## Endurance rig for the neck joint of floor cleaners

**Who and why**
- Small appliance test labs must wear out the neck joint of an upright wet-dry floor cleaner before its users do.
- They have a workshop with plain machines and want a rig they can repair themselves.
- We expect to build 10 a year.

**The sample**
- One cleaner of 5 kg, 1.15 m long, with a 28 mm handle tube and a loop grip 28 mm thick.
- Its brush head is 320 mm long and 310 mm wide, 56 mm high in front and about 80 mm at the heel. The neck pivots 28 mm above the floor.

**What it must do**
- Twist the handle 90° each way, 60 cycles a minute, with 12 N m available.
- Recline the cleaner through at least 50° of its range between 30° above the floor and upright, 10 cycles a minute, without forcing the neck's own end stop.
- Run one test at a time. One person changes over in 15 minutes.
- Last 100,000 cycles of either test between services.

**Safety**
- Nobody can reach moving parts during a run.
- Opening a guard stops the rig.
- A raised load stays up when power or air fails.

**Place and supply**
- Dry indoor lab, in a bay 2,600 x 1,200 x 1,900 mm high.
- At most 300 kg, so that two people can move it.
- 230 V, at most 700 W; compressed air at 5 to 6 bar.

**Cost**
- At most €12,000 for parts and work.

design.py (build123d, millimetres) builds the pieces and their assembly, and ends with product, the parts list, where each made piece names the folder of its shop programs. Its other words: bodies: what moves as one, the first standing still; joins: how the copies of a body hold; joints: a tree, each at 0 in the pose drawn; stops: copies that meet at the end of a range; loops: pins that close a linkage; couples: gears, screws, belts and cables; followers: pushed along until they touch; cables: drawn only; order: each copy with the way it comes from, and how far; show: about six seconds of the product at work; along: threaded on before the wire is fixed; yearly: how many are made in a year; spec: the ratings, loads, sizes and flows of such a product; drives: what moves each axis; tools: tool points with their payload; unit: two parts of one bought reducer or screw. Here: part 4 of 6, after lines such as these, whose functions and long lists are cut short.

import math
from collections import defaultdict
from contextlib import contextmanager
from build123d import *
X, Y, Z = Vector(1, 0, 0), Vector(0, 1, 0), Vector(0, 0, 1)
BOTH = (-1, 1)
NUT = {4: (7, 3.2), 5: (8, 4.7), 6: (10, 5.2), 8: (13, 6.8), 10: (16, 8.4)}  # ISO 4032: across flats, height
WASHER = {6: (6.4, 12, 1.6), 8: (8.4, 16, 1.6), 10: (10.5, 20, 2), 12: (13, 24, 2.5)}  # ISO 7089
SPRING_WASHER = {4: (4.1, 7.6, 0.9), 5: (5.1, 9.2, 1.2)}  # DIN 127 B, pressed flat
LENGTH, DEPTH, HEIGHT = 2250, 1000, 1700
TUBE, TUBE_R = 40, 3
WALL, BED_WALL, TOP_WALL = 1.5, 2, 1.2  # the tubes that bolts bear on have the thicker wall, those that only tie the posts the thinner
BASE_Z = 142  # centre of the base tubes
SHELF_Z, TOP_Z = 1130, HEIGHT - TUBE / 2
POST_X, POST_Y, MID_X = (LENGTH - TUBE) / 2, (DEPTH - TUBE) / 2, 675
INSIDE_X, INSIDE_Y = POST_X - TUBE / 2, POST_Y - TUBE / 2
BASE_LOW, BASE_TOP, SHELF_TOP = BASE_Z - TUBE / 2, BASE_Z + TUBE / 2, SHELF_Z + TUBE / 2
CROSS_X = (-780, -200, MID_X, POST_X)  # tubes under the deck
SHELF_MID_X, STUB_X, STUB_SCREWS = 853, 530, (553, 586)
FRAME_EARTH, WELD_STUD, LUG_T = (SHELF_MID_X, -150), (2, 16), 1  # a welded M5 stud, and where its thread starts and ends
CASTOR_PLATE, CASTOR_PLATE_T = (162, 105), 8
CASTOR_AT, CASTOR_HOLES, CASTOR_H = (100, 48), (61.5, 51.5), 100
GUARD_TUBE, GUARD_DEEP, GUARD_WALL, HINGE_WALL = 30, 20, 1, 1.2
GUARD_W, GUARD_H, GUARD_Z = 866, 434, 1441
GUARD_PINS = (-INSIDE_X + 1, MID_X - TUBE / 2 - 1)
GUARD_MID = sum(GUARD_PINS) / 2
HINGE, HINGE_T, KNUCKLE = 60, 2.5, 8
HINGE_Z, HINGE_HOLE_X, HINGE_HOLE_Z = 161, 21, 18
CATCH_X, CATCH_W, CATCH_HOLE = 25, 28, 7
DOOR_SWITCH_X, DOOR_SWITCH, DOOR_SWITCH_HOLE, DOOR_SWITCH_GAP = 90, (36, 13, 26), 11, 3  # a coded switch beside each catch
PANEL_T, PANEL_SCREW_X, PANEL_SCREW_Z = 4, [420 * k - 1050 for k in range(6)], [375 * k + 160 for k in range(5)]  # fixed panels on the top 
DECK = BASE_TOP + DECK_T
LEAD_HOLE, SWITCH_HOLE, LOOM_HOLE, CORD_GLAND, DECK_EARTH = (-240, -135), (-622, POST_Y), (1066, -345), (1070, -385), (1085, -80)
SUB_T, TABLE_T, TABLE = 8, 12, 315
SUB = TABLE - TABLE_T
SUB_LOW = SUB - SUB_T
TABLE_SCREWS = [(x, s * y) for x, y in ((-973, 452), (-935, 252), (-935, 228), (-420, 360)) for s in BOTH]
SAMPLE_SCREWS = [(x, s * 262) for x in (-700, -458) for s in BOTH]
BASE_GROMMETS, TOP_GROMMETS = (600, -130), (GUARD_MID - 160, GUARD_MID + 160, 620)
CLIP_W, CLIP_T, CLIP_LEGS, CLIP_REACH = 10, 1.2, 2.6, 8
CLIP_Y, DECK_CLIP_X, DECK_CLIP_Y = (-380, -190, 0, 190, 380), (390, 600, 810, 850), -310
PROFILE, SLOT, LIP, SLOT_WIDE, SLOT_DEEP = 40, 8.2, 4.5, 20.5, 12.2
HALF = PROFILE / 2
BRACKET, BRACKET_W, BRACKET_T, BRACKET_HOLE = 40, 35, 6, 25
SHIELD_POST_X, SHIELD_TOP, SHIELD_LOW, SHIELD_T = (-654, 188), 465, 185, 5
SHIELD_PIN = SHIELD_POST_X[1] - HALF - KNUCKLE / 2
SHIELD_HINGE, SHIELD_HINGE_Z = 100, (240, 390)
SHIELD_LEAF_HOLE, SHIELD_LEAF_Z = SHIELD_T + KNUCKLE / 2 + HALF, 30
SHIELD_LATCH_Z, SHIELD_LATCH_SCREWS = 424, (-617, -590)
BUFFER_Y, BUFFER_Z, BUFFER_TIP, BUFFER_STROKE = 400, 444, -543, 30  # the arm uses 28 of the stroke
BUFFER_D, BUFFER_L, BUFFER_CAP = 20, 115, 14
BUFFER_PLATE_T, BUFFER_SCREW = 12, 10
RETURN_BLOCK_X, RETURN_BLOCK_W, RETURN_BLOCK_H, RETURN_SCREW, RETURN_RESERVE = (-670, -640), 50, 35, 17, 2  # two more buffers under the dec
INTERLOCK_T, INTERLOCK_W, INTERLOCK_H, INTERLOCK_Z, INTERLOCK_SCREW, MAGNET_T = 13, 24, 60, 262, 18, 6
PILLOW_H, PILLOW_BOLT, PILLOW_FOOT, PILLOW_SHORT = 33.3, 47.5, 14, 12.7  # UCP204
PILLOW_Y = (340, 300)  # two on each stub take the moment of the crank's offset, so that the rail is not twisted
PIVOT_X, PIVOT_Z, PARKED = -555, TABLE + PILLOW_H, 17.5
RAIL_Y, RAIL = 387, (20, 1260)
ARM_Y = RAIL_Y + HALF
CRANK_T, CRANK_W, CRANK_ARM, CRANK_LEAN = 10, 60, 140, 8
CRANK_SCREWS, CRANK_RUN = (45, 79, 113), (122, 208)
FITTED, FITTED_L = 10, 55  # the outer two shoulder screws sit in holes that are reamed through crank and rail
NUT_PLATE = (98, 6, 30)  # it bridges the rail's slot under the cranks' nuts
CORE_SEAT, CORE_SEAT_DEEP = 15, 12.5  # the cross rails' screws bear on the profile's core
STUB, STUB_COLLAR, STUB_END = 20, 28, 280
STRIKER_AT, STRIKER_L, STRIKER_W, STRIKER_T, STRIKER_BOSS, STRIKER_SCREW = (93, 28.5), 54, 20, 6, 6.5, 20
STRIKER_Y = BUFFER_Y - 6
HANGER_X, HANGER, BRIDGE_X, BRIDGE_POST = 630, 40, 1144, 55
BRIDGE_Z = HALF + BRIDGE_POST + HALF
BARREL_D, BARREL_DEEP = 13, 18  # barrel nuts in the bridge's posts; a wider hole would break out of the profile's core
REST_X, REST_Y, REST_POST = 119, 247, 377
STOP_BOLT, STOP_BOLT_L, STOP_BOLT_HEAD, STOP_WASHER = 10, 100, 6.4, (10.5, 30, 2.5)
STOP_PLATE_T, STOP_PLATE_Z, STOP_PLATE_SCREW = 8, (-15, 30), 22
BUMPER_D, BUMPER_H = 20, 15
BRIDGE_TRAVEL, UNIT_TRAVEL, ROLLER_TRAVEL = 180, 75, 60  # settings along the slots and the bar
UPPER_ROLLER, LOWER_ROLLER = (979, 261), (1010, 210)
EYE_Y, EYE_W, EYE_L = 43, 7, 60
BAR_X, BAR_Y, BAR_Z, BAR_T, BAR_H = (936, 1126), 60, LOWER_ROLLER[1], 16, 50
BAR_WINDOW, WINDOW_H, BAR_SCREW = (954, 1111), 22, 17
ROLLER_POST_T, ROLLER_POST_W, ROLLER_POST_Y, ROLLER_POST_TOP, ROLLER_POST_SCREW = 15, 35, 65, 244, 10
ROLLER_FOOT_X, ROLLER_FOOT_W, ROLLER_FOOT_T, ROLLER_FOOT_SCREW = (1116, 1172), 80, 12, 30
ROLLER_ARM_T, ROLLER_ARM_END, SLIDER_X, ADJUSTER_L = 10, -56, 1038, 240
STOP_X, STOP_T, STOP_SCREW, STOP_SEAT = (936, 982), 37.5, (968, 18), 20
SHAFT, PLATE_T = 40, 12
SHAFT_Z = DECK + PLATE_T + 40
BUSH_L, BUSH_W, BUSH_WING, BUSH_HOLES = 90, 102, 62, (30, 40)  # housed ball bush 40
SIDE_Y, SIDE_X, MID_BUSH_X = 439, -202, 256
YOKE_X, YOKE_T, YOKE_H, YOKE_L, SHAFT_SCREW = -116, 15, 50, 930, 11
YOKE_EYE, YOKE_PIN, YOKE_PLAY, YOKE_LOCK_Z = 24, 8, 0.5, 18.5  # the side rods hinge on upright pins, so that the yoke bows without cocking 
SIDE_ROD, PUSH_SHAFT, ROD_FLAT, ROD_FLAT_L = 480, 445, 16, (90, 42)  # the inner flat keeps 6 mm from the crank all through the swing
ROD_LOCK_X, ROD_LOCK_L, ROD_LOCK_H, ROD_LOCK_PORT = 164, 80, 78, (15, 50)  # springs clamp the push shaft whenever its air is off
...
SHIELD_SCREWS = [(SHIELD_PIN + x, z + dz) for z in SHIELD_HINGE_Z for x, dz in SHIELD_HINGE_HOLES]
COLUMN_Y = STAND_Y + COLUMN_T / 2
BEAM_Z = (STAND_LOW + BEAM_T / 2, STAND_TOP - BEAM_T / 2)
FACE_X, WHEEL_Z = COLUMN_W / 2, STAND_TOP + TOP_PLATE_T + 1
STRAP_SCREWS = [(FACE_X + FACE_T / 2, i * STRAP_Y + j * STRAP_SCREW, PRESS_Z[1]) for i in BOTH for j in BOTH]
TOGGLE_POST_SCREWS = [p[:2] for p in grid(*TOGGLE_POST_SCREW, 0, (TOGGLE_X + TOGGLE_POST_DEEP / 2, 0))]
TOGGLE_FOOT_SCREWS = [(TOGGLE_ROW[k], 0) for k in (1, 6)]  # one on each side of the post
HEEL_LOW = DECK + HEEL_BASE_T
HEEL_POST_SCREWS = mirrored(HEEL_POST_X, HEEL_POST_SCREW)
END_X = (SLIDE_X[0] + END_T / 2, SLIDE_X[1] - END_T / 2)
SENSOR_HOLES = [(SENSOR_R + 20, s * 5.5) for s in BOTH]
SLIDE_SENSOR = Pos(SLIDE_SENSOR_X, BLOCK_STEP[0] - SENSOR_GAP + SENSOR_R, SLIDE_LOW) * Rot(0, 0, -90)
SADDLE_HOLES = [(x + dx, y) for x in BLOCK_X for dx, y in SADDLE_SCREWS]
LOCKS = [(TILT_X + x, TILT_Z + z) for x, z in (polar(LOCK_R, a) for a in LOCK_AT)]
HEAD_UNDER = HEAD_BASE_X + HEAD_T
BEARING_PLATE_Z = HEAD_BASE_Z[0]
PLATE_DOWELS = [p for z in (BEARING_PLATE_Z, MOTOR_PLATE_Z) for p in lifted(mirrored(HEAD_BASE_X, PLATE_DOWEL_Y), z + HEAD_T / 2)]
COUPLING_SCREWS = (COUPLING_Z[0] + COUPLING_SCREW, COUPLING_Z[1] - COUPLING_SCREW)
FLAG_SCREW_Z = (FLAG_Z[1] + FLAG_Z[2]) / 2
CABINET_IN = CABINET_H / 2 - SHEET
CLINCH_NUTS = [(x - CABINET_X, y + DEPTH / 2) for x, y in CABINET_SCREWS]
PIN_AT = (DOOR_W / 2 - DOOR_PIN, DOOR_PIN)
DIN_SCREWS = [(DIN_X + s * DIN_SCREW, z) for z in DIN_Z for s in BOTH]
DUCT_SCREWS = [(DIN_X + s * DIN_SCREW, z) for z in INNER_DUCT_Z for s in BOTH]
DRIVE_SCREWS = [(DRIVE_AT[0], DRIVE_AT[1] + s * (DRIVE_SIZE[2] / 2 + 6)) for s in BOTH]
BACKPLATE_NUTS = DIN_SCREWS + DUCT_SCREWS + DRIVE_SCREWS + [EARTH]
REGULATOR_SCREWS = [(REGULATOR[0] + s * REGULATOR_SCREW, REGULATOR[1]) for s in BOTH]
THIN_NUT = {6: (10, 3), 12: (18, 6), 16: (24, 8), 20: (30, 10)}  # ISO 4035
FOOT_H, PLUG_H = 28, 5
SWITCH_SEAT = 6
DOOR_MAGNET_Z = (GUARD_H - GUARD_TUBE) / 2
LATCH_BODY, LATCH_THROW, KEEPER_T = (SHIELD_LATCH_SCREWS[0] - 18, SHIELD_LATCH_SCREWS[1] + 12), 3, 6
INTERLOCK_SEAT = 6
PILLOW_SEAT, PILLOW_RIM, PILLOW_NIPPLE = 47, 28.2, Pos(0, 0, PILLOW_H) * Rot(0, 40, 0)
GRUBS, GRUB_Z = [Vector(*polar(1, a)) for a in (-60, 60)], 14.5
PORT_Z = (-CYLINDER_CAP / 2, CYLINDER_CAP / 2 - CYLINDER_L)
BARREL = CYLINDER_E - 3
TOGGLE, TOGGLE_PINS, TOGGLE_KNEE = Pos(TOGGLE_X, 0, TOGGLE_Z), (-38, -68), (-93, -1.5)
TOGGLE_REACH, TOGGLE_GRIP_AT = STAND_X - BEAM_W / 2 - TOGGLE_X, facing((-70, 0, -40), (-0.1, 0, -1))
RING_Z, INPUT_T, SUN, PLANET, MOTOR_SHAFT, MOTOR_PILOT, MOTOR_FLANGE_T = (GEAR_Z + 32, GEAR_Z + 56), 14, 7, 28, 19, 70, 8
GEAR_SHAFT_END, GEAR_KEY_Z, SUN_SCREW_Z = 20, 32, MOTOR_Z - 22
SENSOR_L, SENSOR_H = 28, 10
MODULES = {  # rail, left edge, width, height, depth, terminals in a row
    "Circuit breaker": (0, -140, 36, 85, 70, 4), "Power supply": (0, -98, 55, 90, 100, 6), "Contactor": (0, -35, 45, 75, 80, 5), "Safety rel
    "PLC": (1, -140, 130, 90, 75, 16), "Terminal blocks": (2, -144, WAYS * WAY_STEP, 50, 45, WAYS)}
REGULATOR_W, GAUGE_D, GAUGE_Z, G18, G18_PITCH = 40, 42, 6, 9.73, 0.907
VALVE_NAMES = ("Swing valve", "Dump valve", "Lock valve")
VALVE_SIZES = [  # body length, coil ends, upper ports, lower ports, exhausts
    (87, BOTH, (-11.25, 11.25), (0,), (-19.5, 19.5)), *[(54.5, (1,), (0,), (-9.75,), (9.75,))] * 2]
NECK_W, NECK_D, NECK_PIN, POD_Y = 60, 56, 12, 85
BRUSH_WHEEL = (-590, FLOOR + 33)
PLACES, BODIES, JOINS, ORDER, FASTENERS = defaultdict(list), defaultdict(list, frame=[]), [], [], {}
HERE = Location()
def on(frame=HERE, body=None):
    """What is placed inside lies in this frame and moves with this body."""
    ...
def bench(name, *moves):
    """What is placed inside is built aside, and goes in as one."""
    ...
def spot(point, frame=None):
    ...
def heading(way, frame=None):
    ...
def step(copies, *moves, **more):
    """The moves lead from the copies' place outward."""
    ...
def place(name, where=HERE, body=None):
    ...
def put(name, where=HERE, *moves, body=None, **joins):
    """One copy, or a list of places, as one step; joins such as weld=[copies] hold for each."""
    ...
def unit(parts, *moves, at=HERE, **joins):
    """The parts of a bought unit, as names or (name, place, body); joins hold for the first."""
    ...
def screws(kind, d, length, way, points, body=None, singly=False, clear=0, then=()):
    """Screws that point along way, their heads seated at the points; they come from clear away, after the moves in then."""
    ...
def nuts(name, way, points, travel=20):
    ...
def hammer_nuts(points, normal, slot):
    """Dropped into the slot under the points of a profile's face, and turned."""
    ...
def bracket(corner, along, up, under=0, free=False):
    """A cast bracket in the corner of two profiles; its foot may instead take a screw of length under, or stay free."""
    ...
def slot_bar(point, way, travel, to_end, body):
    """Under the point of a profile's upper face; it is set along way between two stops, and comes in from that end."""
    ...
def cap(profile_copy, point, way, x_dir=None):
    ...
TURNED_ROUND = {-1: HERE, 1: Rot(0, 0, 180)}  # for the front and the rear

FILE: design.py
CORNERS = [(i, j, Pos(i * POST_X, j * POST_Y, 0), Rot(90 + 90 * j, 90 + 90 * i, 0)) for i in BOTH for j in BOTH]
CLAMPED_BY = {}  # for the settings that are clamped in a slot


def build_frame():
    left, right, rails, tops = {}, {}, {}, {}
    for s in BOTH:
        y = s * POST_Y
        rails[s] = put("Base rail", Pos(0, y, BASE_Z), *[Y * 100] * (s > 0))
        left[s] = put("Hinge post", Pos(-POST_X, y, 0) * TURNED_ROUND[s], -X * 50, weld=rails[s])
        right[s] = put("Corner post", Pos(POST_X, y, 0), X * 50, weld=rails[s])
        tops[s] = put("Top rail", Pos(0, y, TOP_Z) * Rot(90 + 90 * s, 0, 0), Z * 50, weld=left[s] + right[s])
    put("End tube", Pos(-POST_X, 0, BASE_Z), -X * 50, weld=left[-1] + left[1])
    for x in CROSS_X:
        put("Deck tube", Pos(x, 0, BASE_Z), Z * 50, weld=right[-1] + right[1] if x == POST_X else rails[-1] + rails[1])
    middle = put("Cabinet post", Pos(MID_X, -POST_Y, 0), -Y * 50, weld=tops[-1]) + put("Rear post", Pos(MID_X, POST_Y, 0) * TURNED_ROUND[1], Y * 50, weld=tops[1] + rails[1])
    put("Cross tube", Pos(-POST_X, 0, TOP_Z), Z * 50, weld=left[-1] + left[1])
    put("Cross tube", Pos(MID_X, 0, TOP_Z), Z * 50, weld=tops[-1] + tops[1])
    put("Cross tube", [Pos(POST_X, 0, z) for z in (TOP_Z, SHELF_Z)], X * 50, weld=right[-1] + right[1])
    shelf = put("Shelf tube", Pos(MID_X, 0, SHELF_Z), -X * 50, weld=middle)
    put("Shelf stub", Pos(0, 0, SHELF_Z), -X * 50, weld=shelf)
    edges = [put("Shelf rail", Pos(0, s * POST_Y, SHELF_Z), Y * s * 50, weld=[middle[s > 0], *right[s]])[0] for s in BOTH]
    put("Weld stud", Pos(*FRAME_EARTH, SHELF_TOP), Z * 20, weld=put("Shelf middle tube", Pos(SHELF_MID_X, 0, SHELF_Z), Z * 50, weld=edges))
    for i, j, corner, turn in CORNERS:
        put("Castor plate", corner * Pos(0, 0, BASE_LOW - CASTOR_PLATE_T / 2) * turn, -Z * 30, weld=(right if i > 0 else left)[j] + rails[j])
    build_end_guard(left[-1] + left[1])
    for i, j, corner, turn in CORNERS:
        put("Tube plug", corner * Pos(0, 0, HEIGHT), Z * 20, press=(right if i > 0 else left)[j])


def build_feet():
    """The frame stays on trestles until all screws under the deck are in."""
    under = BASE_LOW - CASTOR_PLATE_T
    for i, j, corner, turn in CORNERS:
        x, y, _ = (corner * turn * Pos(*CASTOR_AT, 0)).position
        with on(Pos(x, y, under) * Rot(0, 0, 180 * (x < 0))):
            unit(["Castor fork", ("Castor wheel", facing((-30, 0, 37.5 - CASTOR_H), Y))], -Z * 8)
            for p in grid(CASTOR_HOLES[0] / 2, CASTOR_HOLES[1] / 2, -2.5):
                screws("Cap", 8, 10, Z, [p], then=[Y * 2 * p[1]])
        with on(corner), bench(f"foot {len(PLACES['Foot stud']) + 1}", -Z * 30):
            unit(["Foot stud", "Foot base"], at=Pos(0, 0, FOOT_H))
            nuts("Thin nut M12", Z, [(0, 0, under - THIN_NUT[12][1])], 30)


def guard_frame(width, rail, hinged, mesh):
    """In the x-z plane about the origin, its face at y = 0."""
    y, x, z = GUARD_DEEP / 2, (width - GUARD_TUBE) / 2, (GUARD_H - GUARD_TUBE) / 2
    rails = put(rail, Pos(0, y, z)) + put(rail, Pos(0, y, -z) * Rot(0, 180, 0), -Z * 40)
    stiles = put(hinged, Pos(-x, y, 0) * Rot(0, -90, 0), -X * 40, weld=rails) + put("Guard stile", Pos(x, y, 0) * Rot(0, 90, 0), X * 40, weld=rails)
    put("Guard mullion", Pos(0, y, 0), -Y * 30, weld=rails)
    put(mesh, Pos(0, GUARD_DEEP, 0), Y * 20, weld=rails + stiles)
    return stiles


def build_end_guard(posts):
    with on(Pos(-LENGTH / 2, 0, GUARD_Z) * Rot(0, 0, -90)), bench("end guard", -Y * 40):
        stiles = guard_frame(2 * INSIDE_Y, "End guard rail", "Guard stile", "End mesh")
    JOINS.extend([stile, post, "weld"] for stile, post in zip(stiles, reversed(posts)))


RETURN_FRONT = PIVOT_X - CRANK_RUN[1] * math.sin(math.radians(CRANK_LEAN)) - CRANK_W / 2 - BUFFER_CAP - RETURN_RESERVE
RETURN_STROKE = BUFFER_STROKE - RETURN_RESERVE
DECK_LUG = Pos(*DECK_EARTH, DECK) * Rot(0, 0, -90)  # the paint is masked under it
FRAME_LUG = Pos(*FRAME_EARTH, SHELF_TOP + WELD_STUD[0] + NUT[5][1]) * Rot(0, 0, 90)


def clip_under(x, y, z, side):
    """A clip that hangs on a screw at this point; its cable passes on this side of the screw."""
    return facing((x, y, z), -Z, -side)


CLIPS = {  # the size of each run's clips, and their places
    "lock hose": (8, [clip_under(x, DECK_CLIP_Y, BASE_TOP, Y) for x in DECK_CLIP_X[2::-1]]),
    "deck leads": (10, [clip_under(DECK_CLIP_X[3], DECK_CLIP_Y, BASE_TOP, -Y)]),
    "rear shield": (5, [clip_under(MID_X, y, BASE_LOW, X) for y in CLIP_Y[1:]]),
    "heel sensor": (5, [clip_under(CROSS_X[1], y, BASE_LOW, X) for y in CLIP_Y[:2]]),
    "front doors": (10, [clip_under(MID_X, CLIP_Y[0], HEIGHT - TUBE, -X)]),
    "rear doors": (10, [clip_under(MID_X, y, HEIGHT - TUBE, -X) for y in CLIP_Y[:1:-1]])}


def earth_screw(lug):
    with on(lug):
        put("Earth lug", HERE, Z * 15)
        put("Spring washer M4", Pos(0, 0, LUG_T), Z * 10)
        screws("Button", 4, 8, -Z, [(0, 0, LUG_T + SPRING_WASHER[4][2])])


def build_lead_ways():
    with on(FRAME_LUG):  # the lug is locked between two nuts on the frame's stud
        nuts("Nut M5", Z, [(0, 0, -NUT[5][1])])
        put("Frame lug", HERE, Z * 15)
        put("Spring washer M5", Pos(0, 0, LUG_T), Z * 15)
        nuts("Lock nut M5", Z, [(0, 0, LUG_T + SPRING_WASHER[5][2])])
    earth_screw(DECK_LUG)
    put("Cable gland", facing((*CORD_GLAND, BASE_TOP), -Z), -Z * 15)
    put("Lead bush", [Pos(*p, DECK) for p in LEAD_HOLES], Z * 15, press=["Deck-1"])
    put("Loom bush", Pos(*LOOM_HOLE, DECK), Z * 15, press=["Deck-1"])
    for k, s in enumerate(BOTH, 1):
        put("Base grommet", [facing((x, s * POST_Y, BASE_LOW), -Z) for x in BASE_GROMMETS], -Z * 10, snap=[f"Base rail-{k}"])
        put("Top grommet", [facing((x, s * INSIDE_Y, TOP_Z), Y * -s) for x in TOP_GROMMETS], Y * -s * 10, snap=[f"Top rail-{k}"])
    for size, places in CLIPS.values():
        put(f"Cable clip {size}", places, -Z * 15)
        if places[0].position.Z == BASE_TOP:
            screws("Button", 4, 12, Z, [spot(Z * CLIP_LEGS, at) for at in places])
        else:
            put("Catch screw", [at * Pos(0, 0, CLIP_LEGS) for at in places], -Z * 15)


def build_return_buffers():
    """The parked cranks hold their rods pushed in."""
    for s, side_name in zip(BOTH, ("front", "rear")):
        name = side_name + " return buffer"
        with on(Pos(0, s * CRANK_Y, 0)):
            with bench(name, -Z * 60):
                put("Buffer block")
                unit(["Buffer body", *[(part, Pos(0, 0, -RETURN_STROKE), name) for part in ("Buffer rod", "Buffer cap")]], X * 110, at=facing((RETURN_FRONT, 0, BASE_Z), X))
                nuts("Buffer nut", -X, [(RETURN_BLOCK_X[0], 0, BASE_Z)], 80)
            screws("Countersunk", 8, 25, -Z, lifted(RETURN_SCREWS, DECK))


def build_deck_and_table():
    put("Deck", Pos(0, 0, BASE_TOP), -X * 50, -Y * (DEPTH + 50))
    for p in DECK_SCREWS:
        put("Deck screw", Pos(*p, DECK), Z * 21)
    build_lead_ways()
    build_return_buffers()
    for p in LONG_LEGS:
        put("Long leg", Pos(*p, BASE_TOP), Z * 30)
    screws("Cap", 8, 20, Z, lifted(LONG_LEGS, BASE_TOP - BED_WALL), clear=70)
    put("Short leg", [Pos(*p, DECK) for p in SHORT_LEGS], Z * 30)
    screws("Cap", 8, 30, Z, lifted(SHORT_LEGS[:2], BASE_TOP - BED_WALL), clear=70)
    screws("Cap", 8, 30, Z, lifted(SHORT_LEGS[2:], BASE_TOP))
    put("Heel base", Pos(0, 0, DECK), Z * 30)
    screws("Cap", 6, 14, -Z, lifted(HEEL_BASE_SCREWS, HEEL_LOW))
    with on(Pos(0, HEEL_Y, 0)):
        with bench("heel stand", Z * 30):
            put("Heel foot")
            put("Heel post", HERE, Z * 30)
            screws("Countersunk", 6, 25, Z, lifted(HEEL_POST_SCREWS, HEEL_LOW))
            face = HEEL_POST_X + HEEL_POST[0] / 2
            put("Photo sensor", facing((face - HEEL_POST[0], 0, EYE_SENSOR_Z), -X), X * 50)
            nuts("Thin nut M12x1", X, [(face, 0, EYE_SENSOR_Z)], 30)
        put("Washer M6", [Pos(x, 0, HEEL_LOW + HEEL_FOOT_T) for x in HEEL_FOOT_SCREWS], Z * 10)
        screws("Cap", 6, 20, -Z, [(x, 0, HEEL_LOW + HEEL_FOOT_T + WASHER[6][2]) for x in HEEL_FOOT_SCREWS])
    put("Sub-plate", Pos(0, 0, SUB_LOW), Z * 200, X * 60)
    screws("Countersunk", 8, 25, -Z, lifted(LONG_LEGS + SHORT_LEGS, SUB), singly=True)
    put("Table", Pos(0, 0, SUB), Z * 150)
    screws("Countersunk", 6, 20, -Z, lifted(TABLE_SCREWS, TABLE))
    put("Floor sample", Pos(0, 0, TABLE), Z * 150)
    screws("Countersunk", 6, 25, -Z, lifted(SAMPLE_SCREWS, FLOOR))
    put("Heel stop", [Pos(BRUSH_X[1], y, FLOOR) for y in about(2 * HEEL_STOP_Y)], Z * 20)
    put("Washer M6", [Pos(*p, FLOOR + HEEL_STOP_T) for p in HEEL_STOP_SCREWS], Z * 10)
    screws("Cap", 6, 40, -Z, lifted(HEEL_STOP_SCREWS, FLOOR + HEEL_STOP_T + WASHER[6][2]))


CYLINDER = facing((CYLINDER_X, 0, SHAFT_Z), -X, -Z)
ROD_LOCK_ELBOW = facing((ROD_LOCK_X + ROD_LOCK_PORT[0], -BUSH_W / 2, DECK + PLATE_T + ROD_LOCK_PORT[1]), -Y, -Z)


def build_linkage():
    seat_z, wing = DECK + PLATE_T, DECK + PLATE_T + BUSH_WING
    with bench("cylinder", Z * 150):
        with on(CYLINDER):
            barrel = unit(["Cylinder body", ("Cylinder rod", Pos(0, 0, STROKE), "slider")])[:1]
            put("Cylinder flange", HERE, Z * (STROKE + 105))
            screws("Cap", 8, 16, -Z, grid(CYLINDER_TG, CYLINDER_TG, FLANGE_T - 8.5))
            put("Throttle elbow", [facing((0, CYLINDER_E / 2, z), Y, Z * s) for z, s in zip(PORT_Z, BOTH)], Y * 15)
        put("Reed switch", [Pos(x, 0, SHAFT_Z + BARREL / 2) for x in REED_X], Z * 15, clamp=barrel)
        put("Cylinder upright", Pos(UPRIGHT_X, 0, SHAFT_Z), -X * (STROKE + 105))
        screws("Cap", 8, 25, X, [(UPRIGHT_X, y, SHAFT_Z + z) for y, z, _ in grid(*FLANGE_HOLES, 0)])
        put("Cylinder foot", Pos(CYLINDER_X + CYLINDER_L, 0, SHAFT_Z), X * 20)
        screws("Countersunk", 8, 25, -X, [(CYLINDER_X + CYLINDER_L + TAIL_T, s * CYLINDER_TG, SHAFT_Z - CYLINDER_TG) for s in BOTH])
    screws("Cap", 8, 25, Z, [(UPRIGHT_X + UPRIGHT_T / 2, y, BASE_TOP) for y in UPRIGHT_SCREWS])
    screws("Cap", 6, 45, -Z, lifted(TAIL_SCREWS, DECK + TAIL_H))
    with on(body="slider"):
        put("Thin nut M16x1.5", facing((JOINT_X[1], 0, SHAFT_Z), X), -X * 30)
        put("Floating joint", facing((JOINT_X[0], 0, SHAFT_Z), X), -X * 30)
        put("Thin nut M16x1.5", facing((JOINT_X[0], 0, SHAFT_Z), X), -X * 40)
    for name, x in (("Ball bush", MID_BUSH_X), ("Rod lock", ROD_LOCK_X)):
        put("Bush riser", Pos(x, 0, DECK), Z * 30)
        put(name, Pos(x, 0, seat_z), Z * 90)
        screws("Cap", 8, 90, -Z, grid(*BUSH_HOLES, wing, (x, 0)))
    put("Elbow", ROD_LOCK_ELBOW, -Y * 12)
    with on(body="slider"):
        put("Push shaft", facing((YOKE_X + YOKE_T, 0, SHAFT_Z), X, Y), -X * (PUSH_SHAFT - 20))
        put("Yoke", Pos(YOKE_X, 0, SHAFT_Z), Z * 60)
        screws("Button", 8, 30, X, [(YOKE_X, s * SHAFT_SCREW, SHAFT_Z) for s in BOTH])
    for s, side_name in zip(BOTH, ("front", "rear")):
        y = s * SIDE_Y
        with bench(side_name + " guide", -X * (YOKE_T + 2), Z * 150):
            put("Bush plate", Pos(SIDE_X, y, DECK))
            put("Ball bush", Pos(SIDE_X, y, seat_z), Z * 30)
            screws("Cap", 8, 70, -Z, grid(*BUSH_HOLES, wing, (SIDE_X, y)), clear=100)
            put("Side rod", facing((YOKE_X, y, SHAFT_Z), -X, Z * s), -X * 160, body="slider")
        screws("Cap", 6, 18, -Z, [(SIDE_X + dx, y + dy, seat_z) for dx, dy, _ in SIDE_PLATE_SCREWS], clear=120)
        put("Yoke pin", facing((YOKE_X + YOKE_T / 2, y, SHAFT_Z + YOKE_H / 2), -Z), Z * 55, body="slider")
        screws("Set", 5, 20, Y * -s, [(YOKE_X + YOKE_T / 2, y + s * (YOKE_PIN / 2 + 20), SHAFT_Z + YOKE_LOCK_Z)], "slider")
    with bench("cylinder cover", Z * 130):
        cover = put("Cylinder cover", Pos(0, 0, DECK))
        put("Edge trim", Pos(sum(COVER_NOTCH) / 2, COVER_T / 2 - COVER_Y, DECK + COVER_NOTCH_H), -Z * 10, clamp=cover)
    screws("Button", 5, 10, -Z, lifted(mirrored(*COVER_SCREW), DECK + COVER_T))


CROSS_UNDER = ARM * Pos(HANGER_X, 0, -HALF - HANGER - PROFILE)
BUMPER_X = REST_X - HALF - BRACKET_HOLE
REST_Z = CROSS_UNDER.position.Z + (BUMPER_X - BUMPER_D / 2 - CROSS_UNDER.position.X) * math.tan(math.radians(PARKED)) - BUMPER_H
BUFFER_FRONT, BUFFER_PLATE_X = BUFFER_TIP - BUFFER_STROKE - BUFFER_CAP, SHIELD_POST_X[0] + HALF


def build_yoke_stop(body):
    """Both stops are set alike, 1 mm to 0.18 degrees of recline; the upper buffers and the reed switch are moved with them."""
    hammer_nuts([Z * STOP_PLATE_SCREW], -X, Z)
    put("Stop plate", HERE, -X * 15)
    screws("Cap", 6, 18, X, [(-STOP_PLATE_T, 0, STOP_PLATE_SCREW)])
    unit([("Stop bolt", HERE, body), ("Yoke stop", HERE, body)], -X * (STOP_BOLT_L + 5), at=facing(-X * STOP_PLATE_T, -X))
    nuts("Large washer", X, [X * PROFILE], 60)
    put("Nut M10", facing(X * (PROFILE + STOP_WASHER[2]), X), X * 60, body=body + " nut")


def build_rests_and_posts():
    for s, side_name in zip(BOTH, ("front", "rear")):
        with on(Pos(0, s * REST_Y, 0)):
            with bench(side_name + " rest", Z * 120):
                post = put("Rest post", Pos(REST_X, 0, DECK))
                bracket((REST_X - HALF, 0, REST_Z), -X, -Z, free=True)
                put("Rubber bumper", Pos(BUMPER_X, 0, REST_Z), Z * 20)
                nuts("Nut M6", -Z, [(BUMPER_X, 0, REST_Z - BRACKET_T)], 9)
                with on(Pos(REST_X - HALF, 0, SHAFT_Z)):
                    build_yoke_stop(side_name + " yoke stop")
                cap(post, (REST_X, 0, DECK + REST_POST), Z)
            screws("Cap", 8, 30, Z, [(REST_X, 0, BASE_TOP)])
            for k in BOTH:
                bracket((REST_X, k * HALF, DECK), Y * k, Z, under=14)
        with on(Pos(0, s * POST_Y, 0)):
            left, right = SHIELD_POST_X
            cap(put("Shield post", Pos(right, 0, DECK), Z * 30), (right, 0, SHIELD_TOP), Z)
            screws("Cap", 8, 30, Z, [(right, 0, BASE_TOP - BED_WALL)], clear=70)
            bracket((right + HALF, 0, DECK), X, Z, under=12)
            cap(put("Buffer post", Pos(left, 0, TABLE), Z * 30), (left, 0, SHIELD_TOP), Z)
            bracket((left - HALF, 0, TABLE), -X, Z, under=25)
            bracket((left, -s * HALF, TABLE), Y * -s, Z, under=25)


def build_buffers():
    for s, side_name in zip(BOTH, ("front", "rear")):
        bolts = [(BUFFER_PLATE_X, s * POST_Y, BUFFER_Z + k * BUFFER_SCREW) for k in BOTH]
        hammer_nuts(bolts, X, Z)
        put("Buffer plate", facing((BUFFER_PLATE_X + BUFFER_PLATE_T / 2, s * BUFFER_Y, BUFFER_Z), X, Z * -s), X * 20)
        screws("Cap", 6, 22, -X, [(x + BUFFER_PLATE_T, y, z) for x, y, z in bolts])
        unit(["Buffer body", *[(name, HERE, side_name + " buffer") for name in ("Buffer rod", "Buffer cap")]], X * 80, at=facing((BUFFER_FRONT, s * BUFFER_Y, BUFFER_Z), X))
        nuts("Buffer nut", -X, [(BUFFER_PLATE_X, s * BUFFER_Y, BUFFER_Z)], 70)


def build_roller(name, at, arm_x, way, body):
    """A roller between two eye bolts, whose shanks run along way through the plate at arm_x."""
    near, far = about(ROLLER_ARM_T, arm_x + ROLLER_ARM_T / 2)[:: round(way.X)]
    with on(body=body):
        with bench(name, way * -50):
            put("Roller axle", facing((at[0], 0, at[1]), Y))
            put("Roller", facing((at[0], 0, at[1]), Y), Y * 90, body=name)
            for s in BOTH:
                put("Eye bolt", facing((at[0], s * EYE_Y, at[1]), -way, Z), Y * s * 15)
            put("Nut M6", [facing((near, s * EYE_Y, at[1]), -way, Z) for s in BOTH], way * 45)
        put("Nut M6", [facing((far, s * EYE_Y, at[1]), way, Z) for s in BOTH], way * 30)


def build_roller_unit():
    top, post_x = BRIDGE_Z + HALF, BAR_X[1] + ROLLER_POST_T / 2
    feet = [(BRIDGE_X, BAR_Y + s * ROLLER_FOOT_SCREW, top) for s in BOTH]
    with on(body="roller unit"), bench("roller unit", Z * 30):
        put("Roller foot")
        put("Roller post", HERE, Z * 30)
        screws("Countersunk", 6, 25, Z, [(post_x, ROLLER_POST_Y + s * ROLLER_POST_SCREW, top) for s in BOTH])
        put("Roller bar", HERE, -X * 30)
        screws("Cap", 5, 25, -X, [(BAR_X[1] + ROLLER_POST_T, BAR_Y, BAR_Z + s * BAR_SCREW) for s in BOTH])
        put("Upper roller arm", HERE, -X * 30)
        screws("Cap", 5, 20, X, [(BAR_X[0] - ROLLER_ARM_T, BAR_Y, BAR_Z + s * BAR_SCREW) for s in BOTH])
        put("Lower roller arm", HERE, -Y * 30, body="roller slider")
        with on(body="adjuster"):
            put("Lock nut M8", facing((BAR_WINDOW[0] + 0.1, BAR_Y, BAR_Z), X), Y * 30)
            put("Adjusting screw", facing((BAR_X[1] - ADJUSTER_L, BAR_Y, BAR_Z), -X), -X * 200)
        build_roller("lower roller", LOWER_ROLLER, SLIDER_X, X, "roller slider")
        build_roller("upper roller", UPPER_ROLLER, BAR_X[0] - ROLLER_ARM_T, -X, "roller unit")
        put("Handle stop", HERE, -Z * 50)
        screws("Cap", 4, 35, Y, [(STOP_SCREW[0], BAR_Y - BAR_T / 2 - STOP_SEAT, BAR_Z + s * STOP_SCREW[1]) for s in BOTH], clear=60)
    screws("Cap", 6, 22, -Z, [(x, y, z + ROLLER_FOOT_T) for x, y, z in feet], "roller unit")


def build_bridge():
    sides = about(2 * RAIL_Y)
    for y in sides:
        slot_bar((BRIDGE_X, y, HALF), -X, BRIDGE_TRAVEL, BRIDGE_X - RAIL[0], "bridge")
    with on(body="bridge"):
        put("Bridge post", [facing((BRIDGE_X, y, BRIDGE_Z - HALF), -Z, X) for y in sides], Z * 30)
        put("Barrel nut", [facing((BRIDGE_X, y, BRIDGE_Z - HALF - BARREL_DEEP), Y, Z) for y in sides], -Y * 45)
        CLAMPED_BY["bridge"] = [bracket((BRIDGE_X + s * HALF, y, HALF), X * s, Z, under=16)[0] for y in sides for s in BOTH][0]
        bridge = put("Arm cross rail", facing((BRIDGE_X, -ARM_Y, BRIDGE_Z), Y, Z), Z * 30)
        slot_bar((BRIDGE_X, BAR_Y, BRIDGE_Z + HALF), Y, UNIT_TRAVEL, ARM_Y - BAR_Y, "roller unit")
        screws("Button", 8, 55, -Z, [(BRIDGE_X, y, BRIDGE_Z + HALF - CORE_SEAT_DEEP) for y in sides], clear=70)
        build_roller_unit()
        for s in BOTH:
            cap(bridge, (BRIDGE_X, s * ARM_Y, BRIDGE_Z), Y * s, Z)


def build_striker():
    feet = [(s * STRIKER_SCREW, RAIL_Y - STRIKER_Y) for s in BOTH]
    hammer_nuts(lifted(feet, 0), Z, X)
    put("Striker block", HERE, Z * 20)
    screws("Button", 6, 16, -Z, lifted(feet, STRIKER_T))
    put("Striker roller", facing((0, 0, STRIKER_AT[1] - HALF), Y), Y * 45)

def build_arm():
    low, sides = -HALF - HANGER, about(2 * RAIL_Y)
    with bench("arm", Z * 320):
        with on(ARM, "arm"):
            cross = put("Arm cross rail", facing((HANGER_X, -ARM_Y, low - HALF), Y, -Z))
            put("Hanger", [Pos(HANGER_X, y, low) for y in sides], Z * 30)
            screws("Button", 8, 50, Z, [(HANGER_X, y, low - PROFILE + CORE_SEAT_DEEP) for y in sides], clear=65)
            for y in sides:
                cap(put("Arm rail", facing((RAIL[0], y, 0), X, Z), Z * 30), (RAIL[1], y, 0), X, Z)
                for s in BOTH:
                    bracket((HANGER_X + s * HALF, y, -HALF), X * s, -Z)
            build_bridge()
            for s, side_name in zip(BOTH, ("front", "rear")):
                cap(cross, (HANGER_X, s * ARM_Y, low - HALF), Y * s, Z)
                with bench(side_name + " crank", Y * s * 100):
                    crank = put("Crank", Pos(0, s * CRANK_Y, 0))
                    put("Pivot stub", facing((0, s * ARM_Y, 0), Y * -s), Y * -s * 20, weld=crank)
                outer, inner = ARM_Y + CRANK_T, ARM_Y - PROFILE - NUT_PLATE[1]
                put("Fitted screw", [facing((x, s * (outer - FITTED_L), 0), Y * s) for x in CRANK_SCREWS], Y * s * 70)
                put("Nut plate", Pos(0, s * (inner + NUT_PLATE[1] / 2), 0), Y * -s * 25)
                nuts("Washer M8", Y * -s, [(x, s * inner, 0) for x in CRANK_SCREWS])
                nuts("Lock nut M8", Y * -s, [(x, s * (inner - WASHER[8][2]), 0) for x in CRANK_SCREWS])
                with on(Pos(STRIKER_AT[0], s * STRIKER_Y, HALF) * TURNED_ROUND[-s]):
                    build_striker()
        for s, y in [(s, y) for y in PILLOW_Y for s in BOTH]:
            with on(Pos(PIVOT_X, s * y, TABLE)):
                shaft = facing((0, 0, PILLOW_H), Y * -s, Z)
                housing = unit(["Pillow block", ("Pillow block ring", shaft, "arm")], Y * -s * 90)[:1]
                put("Nipple cap", PILLOW_NIPPLE, Vector(heading(Z, PILLOW_NIPPLE)) * 15, press=housing)
                with on(shaft, "arm"):
                    for way in GRUBS:
                        screws("Set", 6, 6, -way, [Z * GRUB_Z + way * (STUB / 2 - 0.01 + 6)])
    top = TABLE + PILLOW_FOOT
    for s in BOTH:
        put("Washer M10", [Pos(x, y, top) for x, y in PILLOW_BOLTS if s * y > 0], Z * 5, Y * -s * 5, Z * 60)
    screws("Cap", 10, 50, -Z, lifted(PILLOW_BOLTS, top + WASHER[10][2]))
    nuts("Lock nut M10", -Z, lifted(PILLOW_BOLTS, SUB_LOW))
    for s in BOTH:
        flat = facing((PIN_X, s * (SIDE_Y - ROD_FLAT), SHAFT_Z), Y * -s)
        put("Washer M12", flat, -X * 50, body="slider")  # it brings the roller over the crank's whole thickness
        put("Cam follower", flat * Pos(0, 0, WASHER[12][2]), Y * -s * 45, body="slider")
        put("Thin nut M12x1.5", facing((PIN_X, s * (SIDE_Y - ROD_FLAT + FOLLOWER_SEAT), SHAFT_Z), Y * s), Y * s * 30, body="slider")


def build_toggle():
    with bench("toggle post", Z * 30):
        put("Toggle foot")
        put("Toggle post", HERE, Z * 20)
        screws("Countersunk", 6, 40, Z, lifted(TOGGLE_POST_SCREWS, SUB))
    screws("Cap", 6, 25, -Z, lifted(TOGGLE_FOOT_SCREWS, SUB + TOGGLE_FOOT_SEAT), clear=180)
    with on(TOGGLE):
        moving = [("Toggle lever", HERE, "toggle lever"), ("Toggle link", HERE, "toggle link"), ("Toggle plunger", HERE, "stand")]
        unit([("Toggle grip", TOGGLE_GRIP_AT, "toggle lever"), "Toggle clamp", *moving], -X * 80, press=["Toggle lever-1"])
        nuts("Thin nut M16x1.5", X, [(TOGGLE_POST_T, 0, 0)], 70)
        with on(body="stand"), bench("toggle spindle", X * 30):
            put("Toggle spindle", facing(X * TOGGLE_REACH, X))
            put("Thin nut M6", facing(X * PLUNGER_END, X), -X * 25)


def build_brush_clamp():
    t = SMALL_BUSH[4]
    for y in about(2 * WAY_Y):
        runner = unit(["Stand rail", ("Stand carriage", Pos(STAND_X - WAY_X, 0, 0), "stand")], Z * 30, at=Pos(WAY_X, y, SUB))[1]
        screws("Cap", 3, 12, -Z, [(WAY_X + x, y, SUB + WAY_SEAT) for x in WAY_HOLES if x])
        screws("Cap", 3, 12, -Z, [(WAY_X, y, SUB + WAY_SEAT)])
        ORDER[-1]["aside"] = {runner: [WAY_PITCH, 0, 0]}
    with on(Pos(STAND_X, 0, 0), "stand"):
        with bench("brush clamp", Z * 180):
            beam = put("Clamp beam", Pos(0, 0, BEAM_Z[0]))
            put("Nose pad", Pos(BEAM_W / 2, 0, BEAM_Z[0]), X * 20, glue=beam)
            put("Small bush", Pos(0, 0, STAND_LOW + BEAM_T), Z * 25, press=beam)
            put("Clamp guide", [Pos(0, y, sum(BEAM_Z) / 2) for y in about(2 * GUIDE_Y)], Z * 25)
            put("Lead screw", HERE, Z * 25, body="handwheel")
            with on(body="carriage"), bench("carriage", Z * 100):
                carriage = put("Clamp carriage")
                for s, z in zip(BOTH, CARRIAGE_Z):
                    put("Small bush", [facing((0, y, z), Z * s) for y in about(2 * GUIDE_Y)], Z * s * 25, press=carriage)
                face = put("Clamp face", HERE, X * 20)
                screws("Cap", 6, 20, -X, [(FACE_X + FACE_T, s * CARRIAGE_SCREW_Y, CARRIAGE_SCREW_Z) for s in BOTH])
                put("Pressure bar", Pos(FACE_X + FACE_T, 0, 0), X * 20, glue=face)
                put("Clamp strap", [Pos(FACE_X, y, PRESS_Z[1]) for y in about(2 * STRAP_Y)], Z * 20)
                screws("Button", 5, 16, -Z, [(x, y, z + STRAP_T) for x, y, z in STRAP_SCREWS])
            with bench("upper beam", Z * 60):
                beam = put("Clamp beam", Pos(0, 0, BEAM_Z[1]) * Rot(180, 0, 0))
                put("Small bush", facing((0, 0, CARRIAGE_Z[1] + t), -Z), -Z * 25, press=beam)
            for s, side_name in zip(BOTH, ("front", "rear")):
                with on(TURNED_ROUND[-s]):
                    with bench(side_name + " column", Y * 30):
                        put("Clamp foot")
                        put("Clamp column", HERE, Z * 30)
                        screws("Countersunk", 6, 25, Z, [(k * COLUMN_SCREW, COLUMN_Y, STAND_LOW - FOOT_T) for k in BOTH])
                    screws("Cap", 8, 25, -Y, [(0, STAND_Y + COLUMN_T - 9, z) for z in BEAM_Z])
            put("Top plate", Pos(0, 0, STAND_TOP), Z * 40)
            screws("Countersunk", 6, 20, -Z, lifted(mirrored(0, TOP_PLATE_SCREW), STAND_TOP + TOP_PLATE_T))
            put("Handwheel", Pos(0, 0, WHEEL_Z), Z * 30, body="handwheel")
            screws("Set", 5, 12, -X, [(GUIDE / 2 - 1.01 + 12, 0, WHEEL_SCREW_Z)], "handwheel")
        screws("Cap", 3, 12, -Z, [p for y in about(2 * WAY_Y) for p in grid(RUNNER_HOLES, RUNNER_HOLES, STAND_LOW, (0, y))])
        put("Plunger fork", HERE, Z * 15, -Y * 100)
        screws("Cap", 5, 25, X, lifted(mirrored(-BEAM_W / 2 - FORK_T, FORK_SCREW), BEAM_Z[1]))
    with on(Pos(0, HEEL_Y, 0)):
        with bench("heel arm", Z * 20):
            put("Heel arm")
            screw = put("Heel screw", Pos(PAD_X, 0, PAD_Z[1]), -Z * 25, body="heel pad")
            put("Heel pad", Pos(PAD_X, 0, PAD_Z[0]), -Z * 20, body="heel pad", glue=screw)
        screws("Cap", 6, 25, -Z, lifted(HEEL_POST_SCREWS, HEEL_ARM_Z + HEEL_ARM_T))


def build_spindle():
    with bench("spindle", -Z * 60):
        put("Bearing housing")
        rings = []
        for z in BEARING_Z:
            rings.append(unit(["Bearing outer ring", ("Bearing inner ring", HERE, "spindle")], Z * 55, at=Pos(0, 0, z))[1])
            if z == BEARING_Z[0]:
                put("Outer spacer", HERE, Z * 45)
                put("Inner spacer", HERE, Z * 45, body="spindle")
        shaft = put("Output shaft", HERE, -Z * 110, body="spindle", press=rings)
        put("Circlip", Pos(0, 0, BEARING_TOP), Z * 55, body="spindle", snap=shaft)
    screws("Cap", 5, 20, Z, bolt_circle(HOUSING_PCD, BEARING_PLATE_Z - HOUSING_FLANGE_T))


def build_twist_head():
    with bench("bearing plate", -X * 60):
        put("Bearing plate")
        build_spindle()
        with on(body="spindle"):
            put("Flag disc", HERE, Z * 40)
            screws("Set", 4, 6, Y, [(0, 0.01 - GEAR_SHAFT / 2 - 6, FLAG_SCREW_Z)])
            put("Key", facing((GEAR_SHAFT / 2 - KEY_DEEP, 0, KEY_Z), X, Z), X * 10)
            put("Coupling", HERE, Z * 30)
            screws("Set", 5, 10, Y, [(0, 0.01 - COUPLING_D / 2, COUPLING_SCREWS[0])])
        for angle in SENSOR_AT:
            with on(Rot(0, 0, angle) * Pos(0, 0, BEARING_PLATE_Z + HEAD_T)):
                put("Limit sensor", HERE, Z * 15)
                screws("Cap", 3, 20, -Z, lifted(SENSOR_HOLES, SENSOR_H))
        with bench("geared motor", Z * 80):
            put("Coupling guard", HERE, -Z * 15, glue=put("Motor plate"))
            earth_screw(Pos(*HEAD_EARTH, GEAR_Z))
            unit([("Gearhead sun", HERE, "rotor"), "Gearhead output housing", "Gearhead ring", "Gearhead input housing", ("Gearhead carrier", HERE, "spindle")], Z * 60)
            screws("Cap", 6, 25, Z, bolt_circle(GEAR_PCD, MOTOR_PLATE_Z))
            unit([("Servo rotor", HERE, "rotor"), "Servo stator", "Servo encoder"], Z * 45)
            screws("Set", 5, 8, -Y, [(0, MOTOR_SHAFT / 2 + 8, SUN_SCREW_Z)], "rotor", clear=40)
            screws("Cap", 5, 20, -Z, bolt_circle(MOTOR_PCD, MOTOR_Z + MOTOR_FLANGE_T))
        screws("Set", 5, 10, Y, [(0, 0.01 - COUPLING_D / 2, COUPLING_SCREWS[1])], "spindle")
    screws("Cap", 6, 25, -X, [(HEAD_UNDER, s * HEAD_SCREW_Y, z + HEAD_T / 2) for z in (BEARING_PLATE_Z, MOTOR_PLATE_Z) for s in BOTH])


def build_head():
    t = BIG_BUSH[4]
    put("Stub sleeve", [Pos(x, 0, SHELF_TOP) for x in STUB_SCREWS], Z * TUBE)
    with bench("head slide", Z * 30, -X * 500):
        put("Slide base")
        with on(SLIDE_SENSOR):
            put("Limit sensor", HERE, Z * 15)
            screws("Cap", 3, 20, -Z, lifted(SENSOR_HOLES, SENSOR_H))
        put("Slide end", Pos(END_X[1], 0, 0), Z * 30)
        put("Slide rod", [facing((SLIDE_X[0], y, z), X) for y, z in SLIDE_RODS], -X * 30)
        with on(body="saddle"):
            for x in reversed(BLOCK_X):
                with bench(f"slide block at {x}", -X * (x - SLIDE_X[0] + 40)):
                    slider = put("Slide block", Pos(x, 0, 0))
                    for s in BOTH:
                        put("Large bush", [facing((x + s * BLOCK_L / 2, y, z), X * s) for y, z in SLIDE_RODS], X * s * 30, press=slider)
        put("Slide end", Pos(END_X[0], 0, 0), -X * 30)
        screws("Countersunk", 6, 20, Z, [(x, s * END_SCREW, SHELF_TOP) for x in END_X for s in BOTH])
        for (y, z), s in zip(SLIDE_RODS, BOTH):
            screws("Set", 6, 12, Y * -s, [(x, y + s * (SLIDE_ROD / 2 + 12), z) for x in END_X])
    screws("Cap", 5, 12, Z, lifted(SLIDE_SCREWS, SHELF_TOP - BED_WALL), clear=60)
    screws("Cap", 5, 50, Z, [(x, 0, SHELF_TOP - TUBE) for x in STUB_SCREWS])
    with on(body="saddle"):
        y, z = SLIDE_RODS[1]
        put("Star knob", [facing((x, y + SLIDE_ROD / 2 + 20, z), Y) for x in BLOCK_X], Y * 25)
        with bench("head post", Z * 30):
            put("Saddle")
            put("Head post", HERE, Z * 30)
            screws("Cap", 8, 30, Z, [(x, HEAD_POST_T / 2, BLOCK_Z[1]) for x in HEAD_POST_SCREWS])
        screws("Countersunk", 8, 30, -Z, lifted(SADDLE_HOLES, SADDLE_TOP))
    with on(HEAD, "head"), bench("twist head", -Y * 120):
        base = put("Head base")
        put("Plate dowel", [facing(Vector(p) - X * PLATE_DOWEL[1] / 2, X) for p in PLATE_DOWELS], -X * 15, press=base)
        put("Tilt plate", HERE, X * 20)
        screws("Countersunk", 6, 25, X, [(HEAD_BASE_X, -TILT_T / 2, z) for z in TILT_SCREWS])
        build_twist_head()
    with on(body="saddle"):
        put("Shoulder screw", facing((TILT_X, 0, TILT_Z), -Y), -Y * 35)
        CLAMPED_BY["head"] = put("Washer M8", [facing(p, -Y) for p in upright(LOCKS, -TILT_T)], -Y * 10)[0]
        screws("Cap", 8, 30, Y, upright(LOCKS, -TILT_T - WASHER[8][2]))


def build_grip():
    face = -JAW_Y - FRONT_JAW_T
    with on(GRIP, "spindle"):
        put("Hub dowel", Pos(0, HUB_SCREW, -HUB_DOWEL[1] / 2), -Z * 15, press=["Output shaft-1"])
        put("Grip base", HERE, -Z * 20)
        screws("Countersunk", 6, 25, Z, [(s * HUB_SCREW, 0, -GRIP_T) for s in BOTH])
        with on(body="jaw"), bench("rear jaw", -Z * 60):
            jaw = put("Rear jaw")
            put("Jaw liner", Pos(0, JAW_Y - LINER_T / 2, 0), -Y * 10, glue=jaw)
        with bench("front jaw", -Y * 80):
            jaw = put("Front jaw")
            put("Grip dowel", [facing(p, Y) for p in upright(GRIP_DOWELS, face)], Y * 15, press=jaw)
            put("Jaw liner", Pos(0, LINER_T / 2 - JAW_Y, 0), Y * 10, glue=jaw)
            with on(body="grip screw"):
                put("Grip screw", facing(upright([GRIP_SCREW], face)[0], -Y), -Y * 65)
                nuts("Lock nut M6", Y, upright([GRIP_SCREW], 0.1 - JAW_Y), 55)
        screws("Cap", 5, 20, Y, [(x, face, -GRIP_T / 2) for x in JAW_SCREWS])
        put("Thumb screw", facing(upright([GRIP_STOP], face)[0], -Y), -Y * 35)


def on_door(point, out=0):
    return facing((point[0], -out, point[1]), -Y, X)


def on_backplate(point):
    return facing((point[0], BACKPLATE_Y, point[1]), -Y, X)


FLOOR_STUD, DOOR_STUD = facing((*FLOOR_EARTH, -CABINET_H / 2), Z, -Y), facing((DOOR_W / 2, *DOOR_EARTH), -X, -Y)


def earth_point(frame, sheet):
    """A stud from the sheet's far face, its lug, spring washer and nut; the paint is masked under the lug."""
    with on(frame):
        put("Earth stud", HERE, -Z * 10, press=sheet)
        put("Earth lug", Pos(0, 0, SHEET), Z * 10)
        put("Spring washer M4", Pos(0, 0, SHEET + LUG_T), Z * 10)
        nuts("Nut M4", Z, [(0, 0, SHEET + LUG_T + SPRING_WASHER[4][2])], 10)


def build_cabinet_door():
    door = put("Cabinet door")
    for point, colour in zip(LAMPS, ("Yellow", "Green")):
        put("Blue legend plate", on_door(point), -Y * 10)
        unit(["Lamp body", colour + " lens"], -Y * 50, at=on_door(point, LEGEND_T))
        put("Lamp nut", on_door(point, LEGEND_T), Y * 45)
    for point, legend, name in zip(BUTTONS, ("Blue", "Blue", "Red"), ("Start", "Stop", "Emergency stop")):
        put(legend + " legend plate", on_door(point), -Y * 10)
        unit([name + " barrel", name + " button"], -Y * 30, at=on_door(point, LEGEND_T))
        put(name + " contacts", on_door(point, LEGEND_T), Y * 25)
    put("Name plate", on_door(LABEL), -Y * 10, glue=door)
    rocker = unit(["Rocker housing", "Rocker"], -Y * 25, at=on_door(ROCKER), snap=door)[:1]
    put("Rocker boot", on_door(ROCKER), Y * 15, press=rocker)
    panel = unit(["Touch panel glass", "Touch panel"], -Y * 40, at=on_door(SCREEN), glue=["Touch panel-1"])[1:]
    put("Touch panel clamp", on_door(SCREEN), Y * 40, clamp=panel)
    unit(["Latch housing", ("Latch handle", HERE, "latch")], -Y * 35, at=on_door(LATCH))
    put("Latch clamp", on_door(LATCH), Y * 30)
    earth_point(DOOR_STUD, door)
    put("Cable clamp", [on_door(LOOM), on_door(MAINS_LOOM)], Y * 30, glue=door)


def build_backplate():
    plate = put("Backplate", Pos(0, BACKPLATE_Y, 0))
    put("Clinch nut M4", [facing(p, Y) for p in upright(BACKPLATE_NUTS, BACKPLATE_Y + BACKPLATE_T)], Y * 10, press=plate)
    rails = put("DIN rail", [on_backplate((DIN_X, z)) for z in DIN_Z], -Y * 15)
    screws("Button", 4, 6, Y, upright(DIN_SCREWS, BACKPLATE_Y - 1))
    put("Cabinet duct", [on_backplate((DIN_X, z)) for z in INNER_DUCT_Z], -Y * 15)
    screws("Button", 4, 6, Y, upright(DUCT_SCREWS, BACKPLATE_Y - 1.5))
    put("Servo drive", on_backplate(DRIVE_AT), -Y * 15)
    screws("Button", 4, 8, Y, upright(DRIVE_SCREWS, BACKPLATE_Y - 3))
    earth_screw(on_backplate(EARTH))
    for name, (rail, *_) in MODULES.items():
        put(name, on_backplate((0, DIN_Z[rail])), -Y * 20, snap=[rails[rail]])


def build_cabinet():
    with on(CABINET):
        with bench("cabinet", -Y * 350):
            back = put("Cabinet back")
            put("Standoff", [facing(p, -Y) for p in upright(STANDOFFS, CABINET_D)], Y * 15, press=back)
            floor = put("Cabinet floor", Pos(0, 0, -CABINET_H / 2), -Z * 20, weld=back)
            put("Clinch nut M6", [Pos(*p, -CABINET_IN) for p in CLINCH_NUTS], Z * 10, press=floor)
            earth_point(FLOOR_STUD, floor)
            roof = put("Cabinet roof", Pos(0, 0, CABINET_IN), Z * 20, weld=back)
            put("Cabinet strike", Pos(SHEET - CABINET_W / 2, DOOR_D, LATCH[1] + LATCH_AXIS), -Y * 30, weld=back)
            lugs = [put("Pin block", Pos(*PIN_AT, s * CABINET_IN) * Rot(90 + 90 * s, 0, 0), -Y * 30, weld=lid)[0] for s, lid in zip(BOTH, (floor, roof))]
            put("Cabinet face", HERE, -Y * 20, weld=back + floor + roof)
            for size, gland_name, nut_name in ((16, "Cable gland", "Gland nut"), (20, "Large gland", "Large gland nut")):
                row = [(GLAND_X[name], GLAND_Z) for name in GLANDS if GLANDS[name] == size]
                put(gland_name, [facing(p, Y) for p in upright(row, CABINET_D)], Y * 15)
                nuts(nut_name, -Y, upright(row, CABINET_D - SHEET), 15)
            put("Cable clamp", on_door(DOOR_LEADS, SHEET - CABINET_D), Y * 15, glue=back)
            with bench("backplate", -Y * 20, X * 10, -Y * 240):
                build_backplate()
            screws("Button", 5, 10, Y, upright(STANDOFFS, BACKPLATE_Y))
            put("Latch cam", on_door(LATCH), X * 30, -Y * 50, body="latch")
            with on(body="cabinet door"), bench("cabinet door", -Y * 70):
                build_cabinet_door()
            for s, lug in zip(BOTH, lugs):
                put("Door pin", facing((*PIN_AT, s * CABINET_H / 2), Z * -s), Z * s * 25, press=[lug])
    screws("Cap", 6, 10, Z, lifted(CABINET_SCREWS, SHELF_TOP - BED_WALL), clear=60)


AIR_FACE = AIR_X - AIR_T
REGULATOR_AT = Pos(AIR_FACE - REGULATOR_OUT, *REGULATOR)
REGULATOR_PORTS = {-1: -1.5 * REGULATOR_W, 1: REGULATOR_W / 2}
VALVE_AT = [facing((AIR_X, y, z), X, Y) for y, z in VALVES]


def build_air_plate():
    with bench("air plate", -Z * 250):
        put("Air plate", Pos(AIR_FACE, 0, 0))
        for k, name in enumerate(VALVE_NAMES):
            length, coils, upper, lower, exhausts = VALVE_SIZES[k]
            bolts = [(s * VALVE_HOLES[k][0], VALVE_HOLES[k][1]) for s in BOTH]
            with on(VALVE_AT[k]):
                unit([name, *[(name + " coil", Pos(s * length / 2, 0, VALVE_W / 2) * Rot(0, 90 - 90 * s, 0)) for s in coils]], Z * 20)
                screws("Cap", 4, 40, -Z, lifted(bolts, VALVE_W))
                nuts("Nut M4", -Z, lifted(bolts, -AIR_T), 10)
                for s, ports in zip(BOTH, (lower, upper)):
                    elbow = "Twin elbow" if (name, s) == ("Dump valve", 1) else "Elbow"
                    put(elbow, [facing((x, s * VALVE_H / 2, VALVE_W / 2), Y * s, Z) for x in ports], Y * s * 12)
                for x in exhausts:
                    put("Silencer", facing((x, -VALVE_H / 2, VALVE_W / 2), -Y), -Y * 8)
        with on(REGULATOR_AT):
            unit(["Regulator", ("Lubricator", Pos(0, -REGULATOR_W, 0))], -X * 20)
            put("Lubricator bowl", Pos(0, -REGULATOR_W, 0), -Z * 12)
            put("Regulator drain", HERE, -Z * 10, press=put("Regulator bowl", HERE, -Z * 12))
            unit(["Gauge dial", "Gauge"], -X * 12, at=facing((-REGULATOR_W / 2, 0, GAUGE_Z), -X), glue=["Gauge-1"])
            for s, y in REGULATOR_PORTS.items():
                put("Elbow", facing((0, y, 0), Y * s, -Z), Y * s * 12)
        screws("Cap", 4, 20, -X, [(AIR_X, *p) for p in REGULATOR_SCREWS])
    screws("Cap", 5, 20, -X, [(AIR_X + BED_WALL, y, SHELF_Z) for y in AIR_SCREWS], clear=70, then=[-Z * 40], singly=True)
    for y in AIR_SCREWS:
        put("Nut M5", facing((AIR_FACE, y, SHELF_Z), -X), -X * 10, -Z * 40)
    put("Post duct", facing((POST_X, -INSIDE_Y, sum(DUCT_Z) / 2), Y, Z), Y * 20, glue=["Corner post-1"])
    unit(["Mains plug", "Plug pins"], Z * 30, at=Pos(PLUG_AT))
    put("Hose coupler", facing(COUPLER_AT, Y), Z * 30)


def load_cleaner():
    parts = ["Brush head", "Brush release", *[("Brush wheel", facing((BRUSH_WHEEL[0], s * (POD_Y + 23), BRUSH_WHEEL[1]), Y)) for s in BOTH], ("Cleaner neck", CLEANER, "neck")]
    parts += [("Cleaner " + name, CLEANER, "cleaner") for name in ("tank", "shell", "upper grille", "lower grille", "display", "handle")]
    unit(parts, Y * 60, Z * 20, X * 60, Z * 100, rests=["Floor sample-1"])
    step([place("Hang tag", body="cleaner")], in_place="tied")
    JOINS.append(["Hang tag-1", "Cleaner handle-1", "linked"])


INTERLOCK_X = SHIELD_POST_X[0] + HALF


def build_shields():
    for s, side_name in zip(BOTH, ("Front", "Rear")):
        out, inner = Y * s, s * DEPTH / 2
        outer, post_face, keeper_x = inner + s * SHIELD_T, SHIELD_POST_X[1] - HALF, SHIELD_POST_X[0] - HALF
        leaf_screws = [(post_face, s * POST_Y, z + k * SHIELD_LEAF_Z) for z in SHIELD_HINGE_Z for k in BOTH]
        hammer_nuts(leaf_screws + [(keeper_x, s * POST_Y, SHIELD_LATCH_Z)], -X, Z)
        put("Latch keeper", facing((keeper_x, s * POST_Y, SHIELD_LATCH_Z), -X, Z * s), -X * 20)
        screws("Button", 6, 16, X, [(keeper_x - KEEPER_T, s * POST_Y, SHIELD_LATCH_Z)])
        switch_screws = [(INTERLOCK_X, s * POST_Y, INTERLOCK_Z + k * INTERLOCK_SCREW) for k in BOTH]
        hammer_nuts(switch_screws, X, Z)
        put("Shield switch", facing((INTERLOCK_X, s * POST_Y, INTERLOCK_Z), X, Z), X * 15)
        screws("Button", 6, 16, -X, [(x + INTERLOCK_SEAT, y, z) for x, y, z in switch_screws], clear=25)
        shield = side_name.lower() + " shield"
        with on(body=shield), bench(shield, out * 60):
            pane = put("Shield", Pos(0, (inner + outer) / 2, 0))
            put("Shield magnet", facing((INTERLOCK_X + INTERLOCK_T / 2, inner, INTERLOCK_Z), -out, Z), out * -10, glue=pane)
            for z in SHIELD_HINGE_Z:
                pin = facing((SHIELD_PIN, outer + s * KNUCKLE / 2, z), Z * s, -X)
                unit([(side_name + " shield leaf", pin), ("Shield post leaf", pin * Rot(0, 0, 90), "frame")], out * 50)
            screws("Countersunk", 4, 12, -out, upright(SHIELD_SCREWS, outer + s * HINGE_T))
            nuts("Nut M4", -out, upright(SHIELD_SCREWS, inner), 8)
        screws("Button", 6, 12, X, [(x - HINGE_T, y, z) for x, y, z in leaf_screws], clear=60, then=[Z * 300])
        with on(body=shield):
            unit(["Draw latch", ("Latch bail", HERE, shield + " latch")], -X * LATCH_THROW, out * 30, at=facing((0, outer, SHIELD_LATCH_Z), out, X))
            screws("Button", 4, 12, out, [(x, inner, SHIELD_LATCH_Z) for x in SHIELD_LATCH_SCREWS])


DOORS = {f"{row} {column} door": Pos(x, s * DEPTH / 2, GUARD_Z) * Rot(90 + 90 * s, 90 + 90 * k, 0)  # x from the pin toward the door's free edge, y inward
         for s, row in zip(BOTH, ("front", "rear")) for k, column, x in zip(BOTH, ("left", "right"), GUARD_PINS)}

def build_doors():
    for s in BOTH:
        put("Door catch", [Pos(GUARD_MID + k * CATCH_X, s * INSIDE_Y, TOP_Z) * TURNED_ROUND[s] for k in BOTH], Y * -s * 30)
        put("Catch screw", [facing((x, s * (INSIDE_Y - 6), TOP_Z), Y * -s) for x in CATCH_SCREWS], Y * -s * 15)
        put("Door switch", [Pos(GUARD_MID + k * DOOR_SWITCH_X, s * INSIDE_Y, TOP_Z) * TURNED_ROUND[s] for k in BOTH], Y * -s * 30)
        put("Catch screw", [facing((x, s * (INSIDE_Y - SWITCH_SEAT), TOP_Z), Y * -s) for x in DOOR_SWITCH_SCREWS], Y * -s * 25)
    for name, frame in DOORS.items():
        with on(frame):
            with on(body=name), bench(name, -Y * 40):
                with on(Pos(1 + GUARD_W / 2, 0, 0)):
                    guard_frame(GUARD_W, "Door rail", "Hinge stile", "Door mesh")
                    up = round(heading(Z)[2])
                    with on(Pos(DOOR_MAGNET_X, GUARD_DEEP, up * DOOR_MAGNET_Z) * Rot(0, 90 - 90 * up, 0)):
                        put("Door magnet", HERE, Y * 15)
                        put("Catch screw", [facing((k * DOOR_SWITCH_HOLE, SWITCH_SEAT, 0), Y) for k in BOTH], Y * 45)
                for z in about(2 * HINGE_Z):
                    unit(["Door leaf", ("Post leaf", HERE, "frame")], -Y * 15, at=Pos(0, -KNUCKLE / 2, z))
                put("Hinge screw", [facing((HINGE_HOLE_X, -HINGE_T, z), -Y) for z in HINGE_SCREW_Z], -Y * 15)
            put("Hinge screw", [facing((-HINGE_HOLE_X, -HINGE_T, z), -Y) for z in HINGE_SCREW_Z], -Y * 15)


def build_panels():
    put("Top panel", Pos(0, 0, HEIGHT), Z * 30)
    put("Catch screw", [Pos(x, s * POST_Y, HEIGHT + PANEL_T) for x in PANEL_SCREW_X for s in BOTH], Z * 15)
    put("End panel", Pos(LENGTH / 2, 0, 0), X * 30)
    put("Catch screw", [facing((LENGTH / 2 + PANEL_T, s * POST_Y, z), X) for z in PANEL_SCREW_Z for s in BOTH], X * 15)
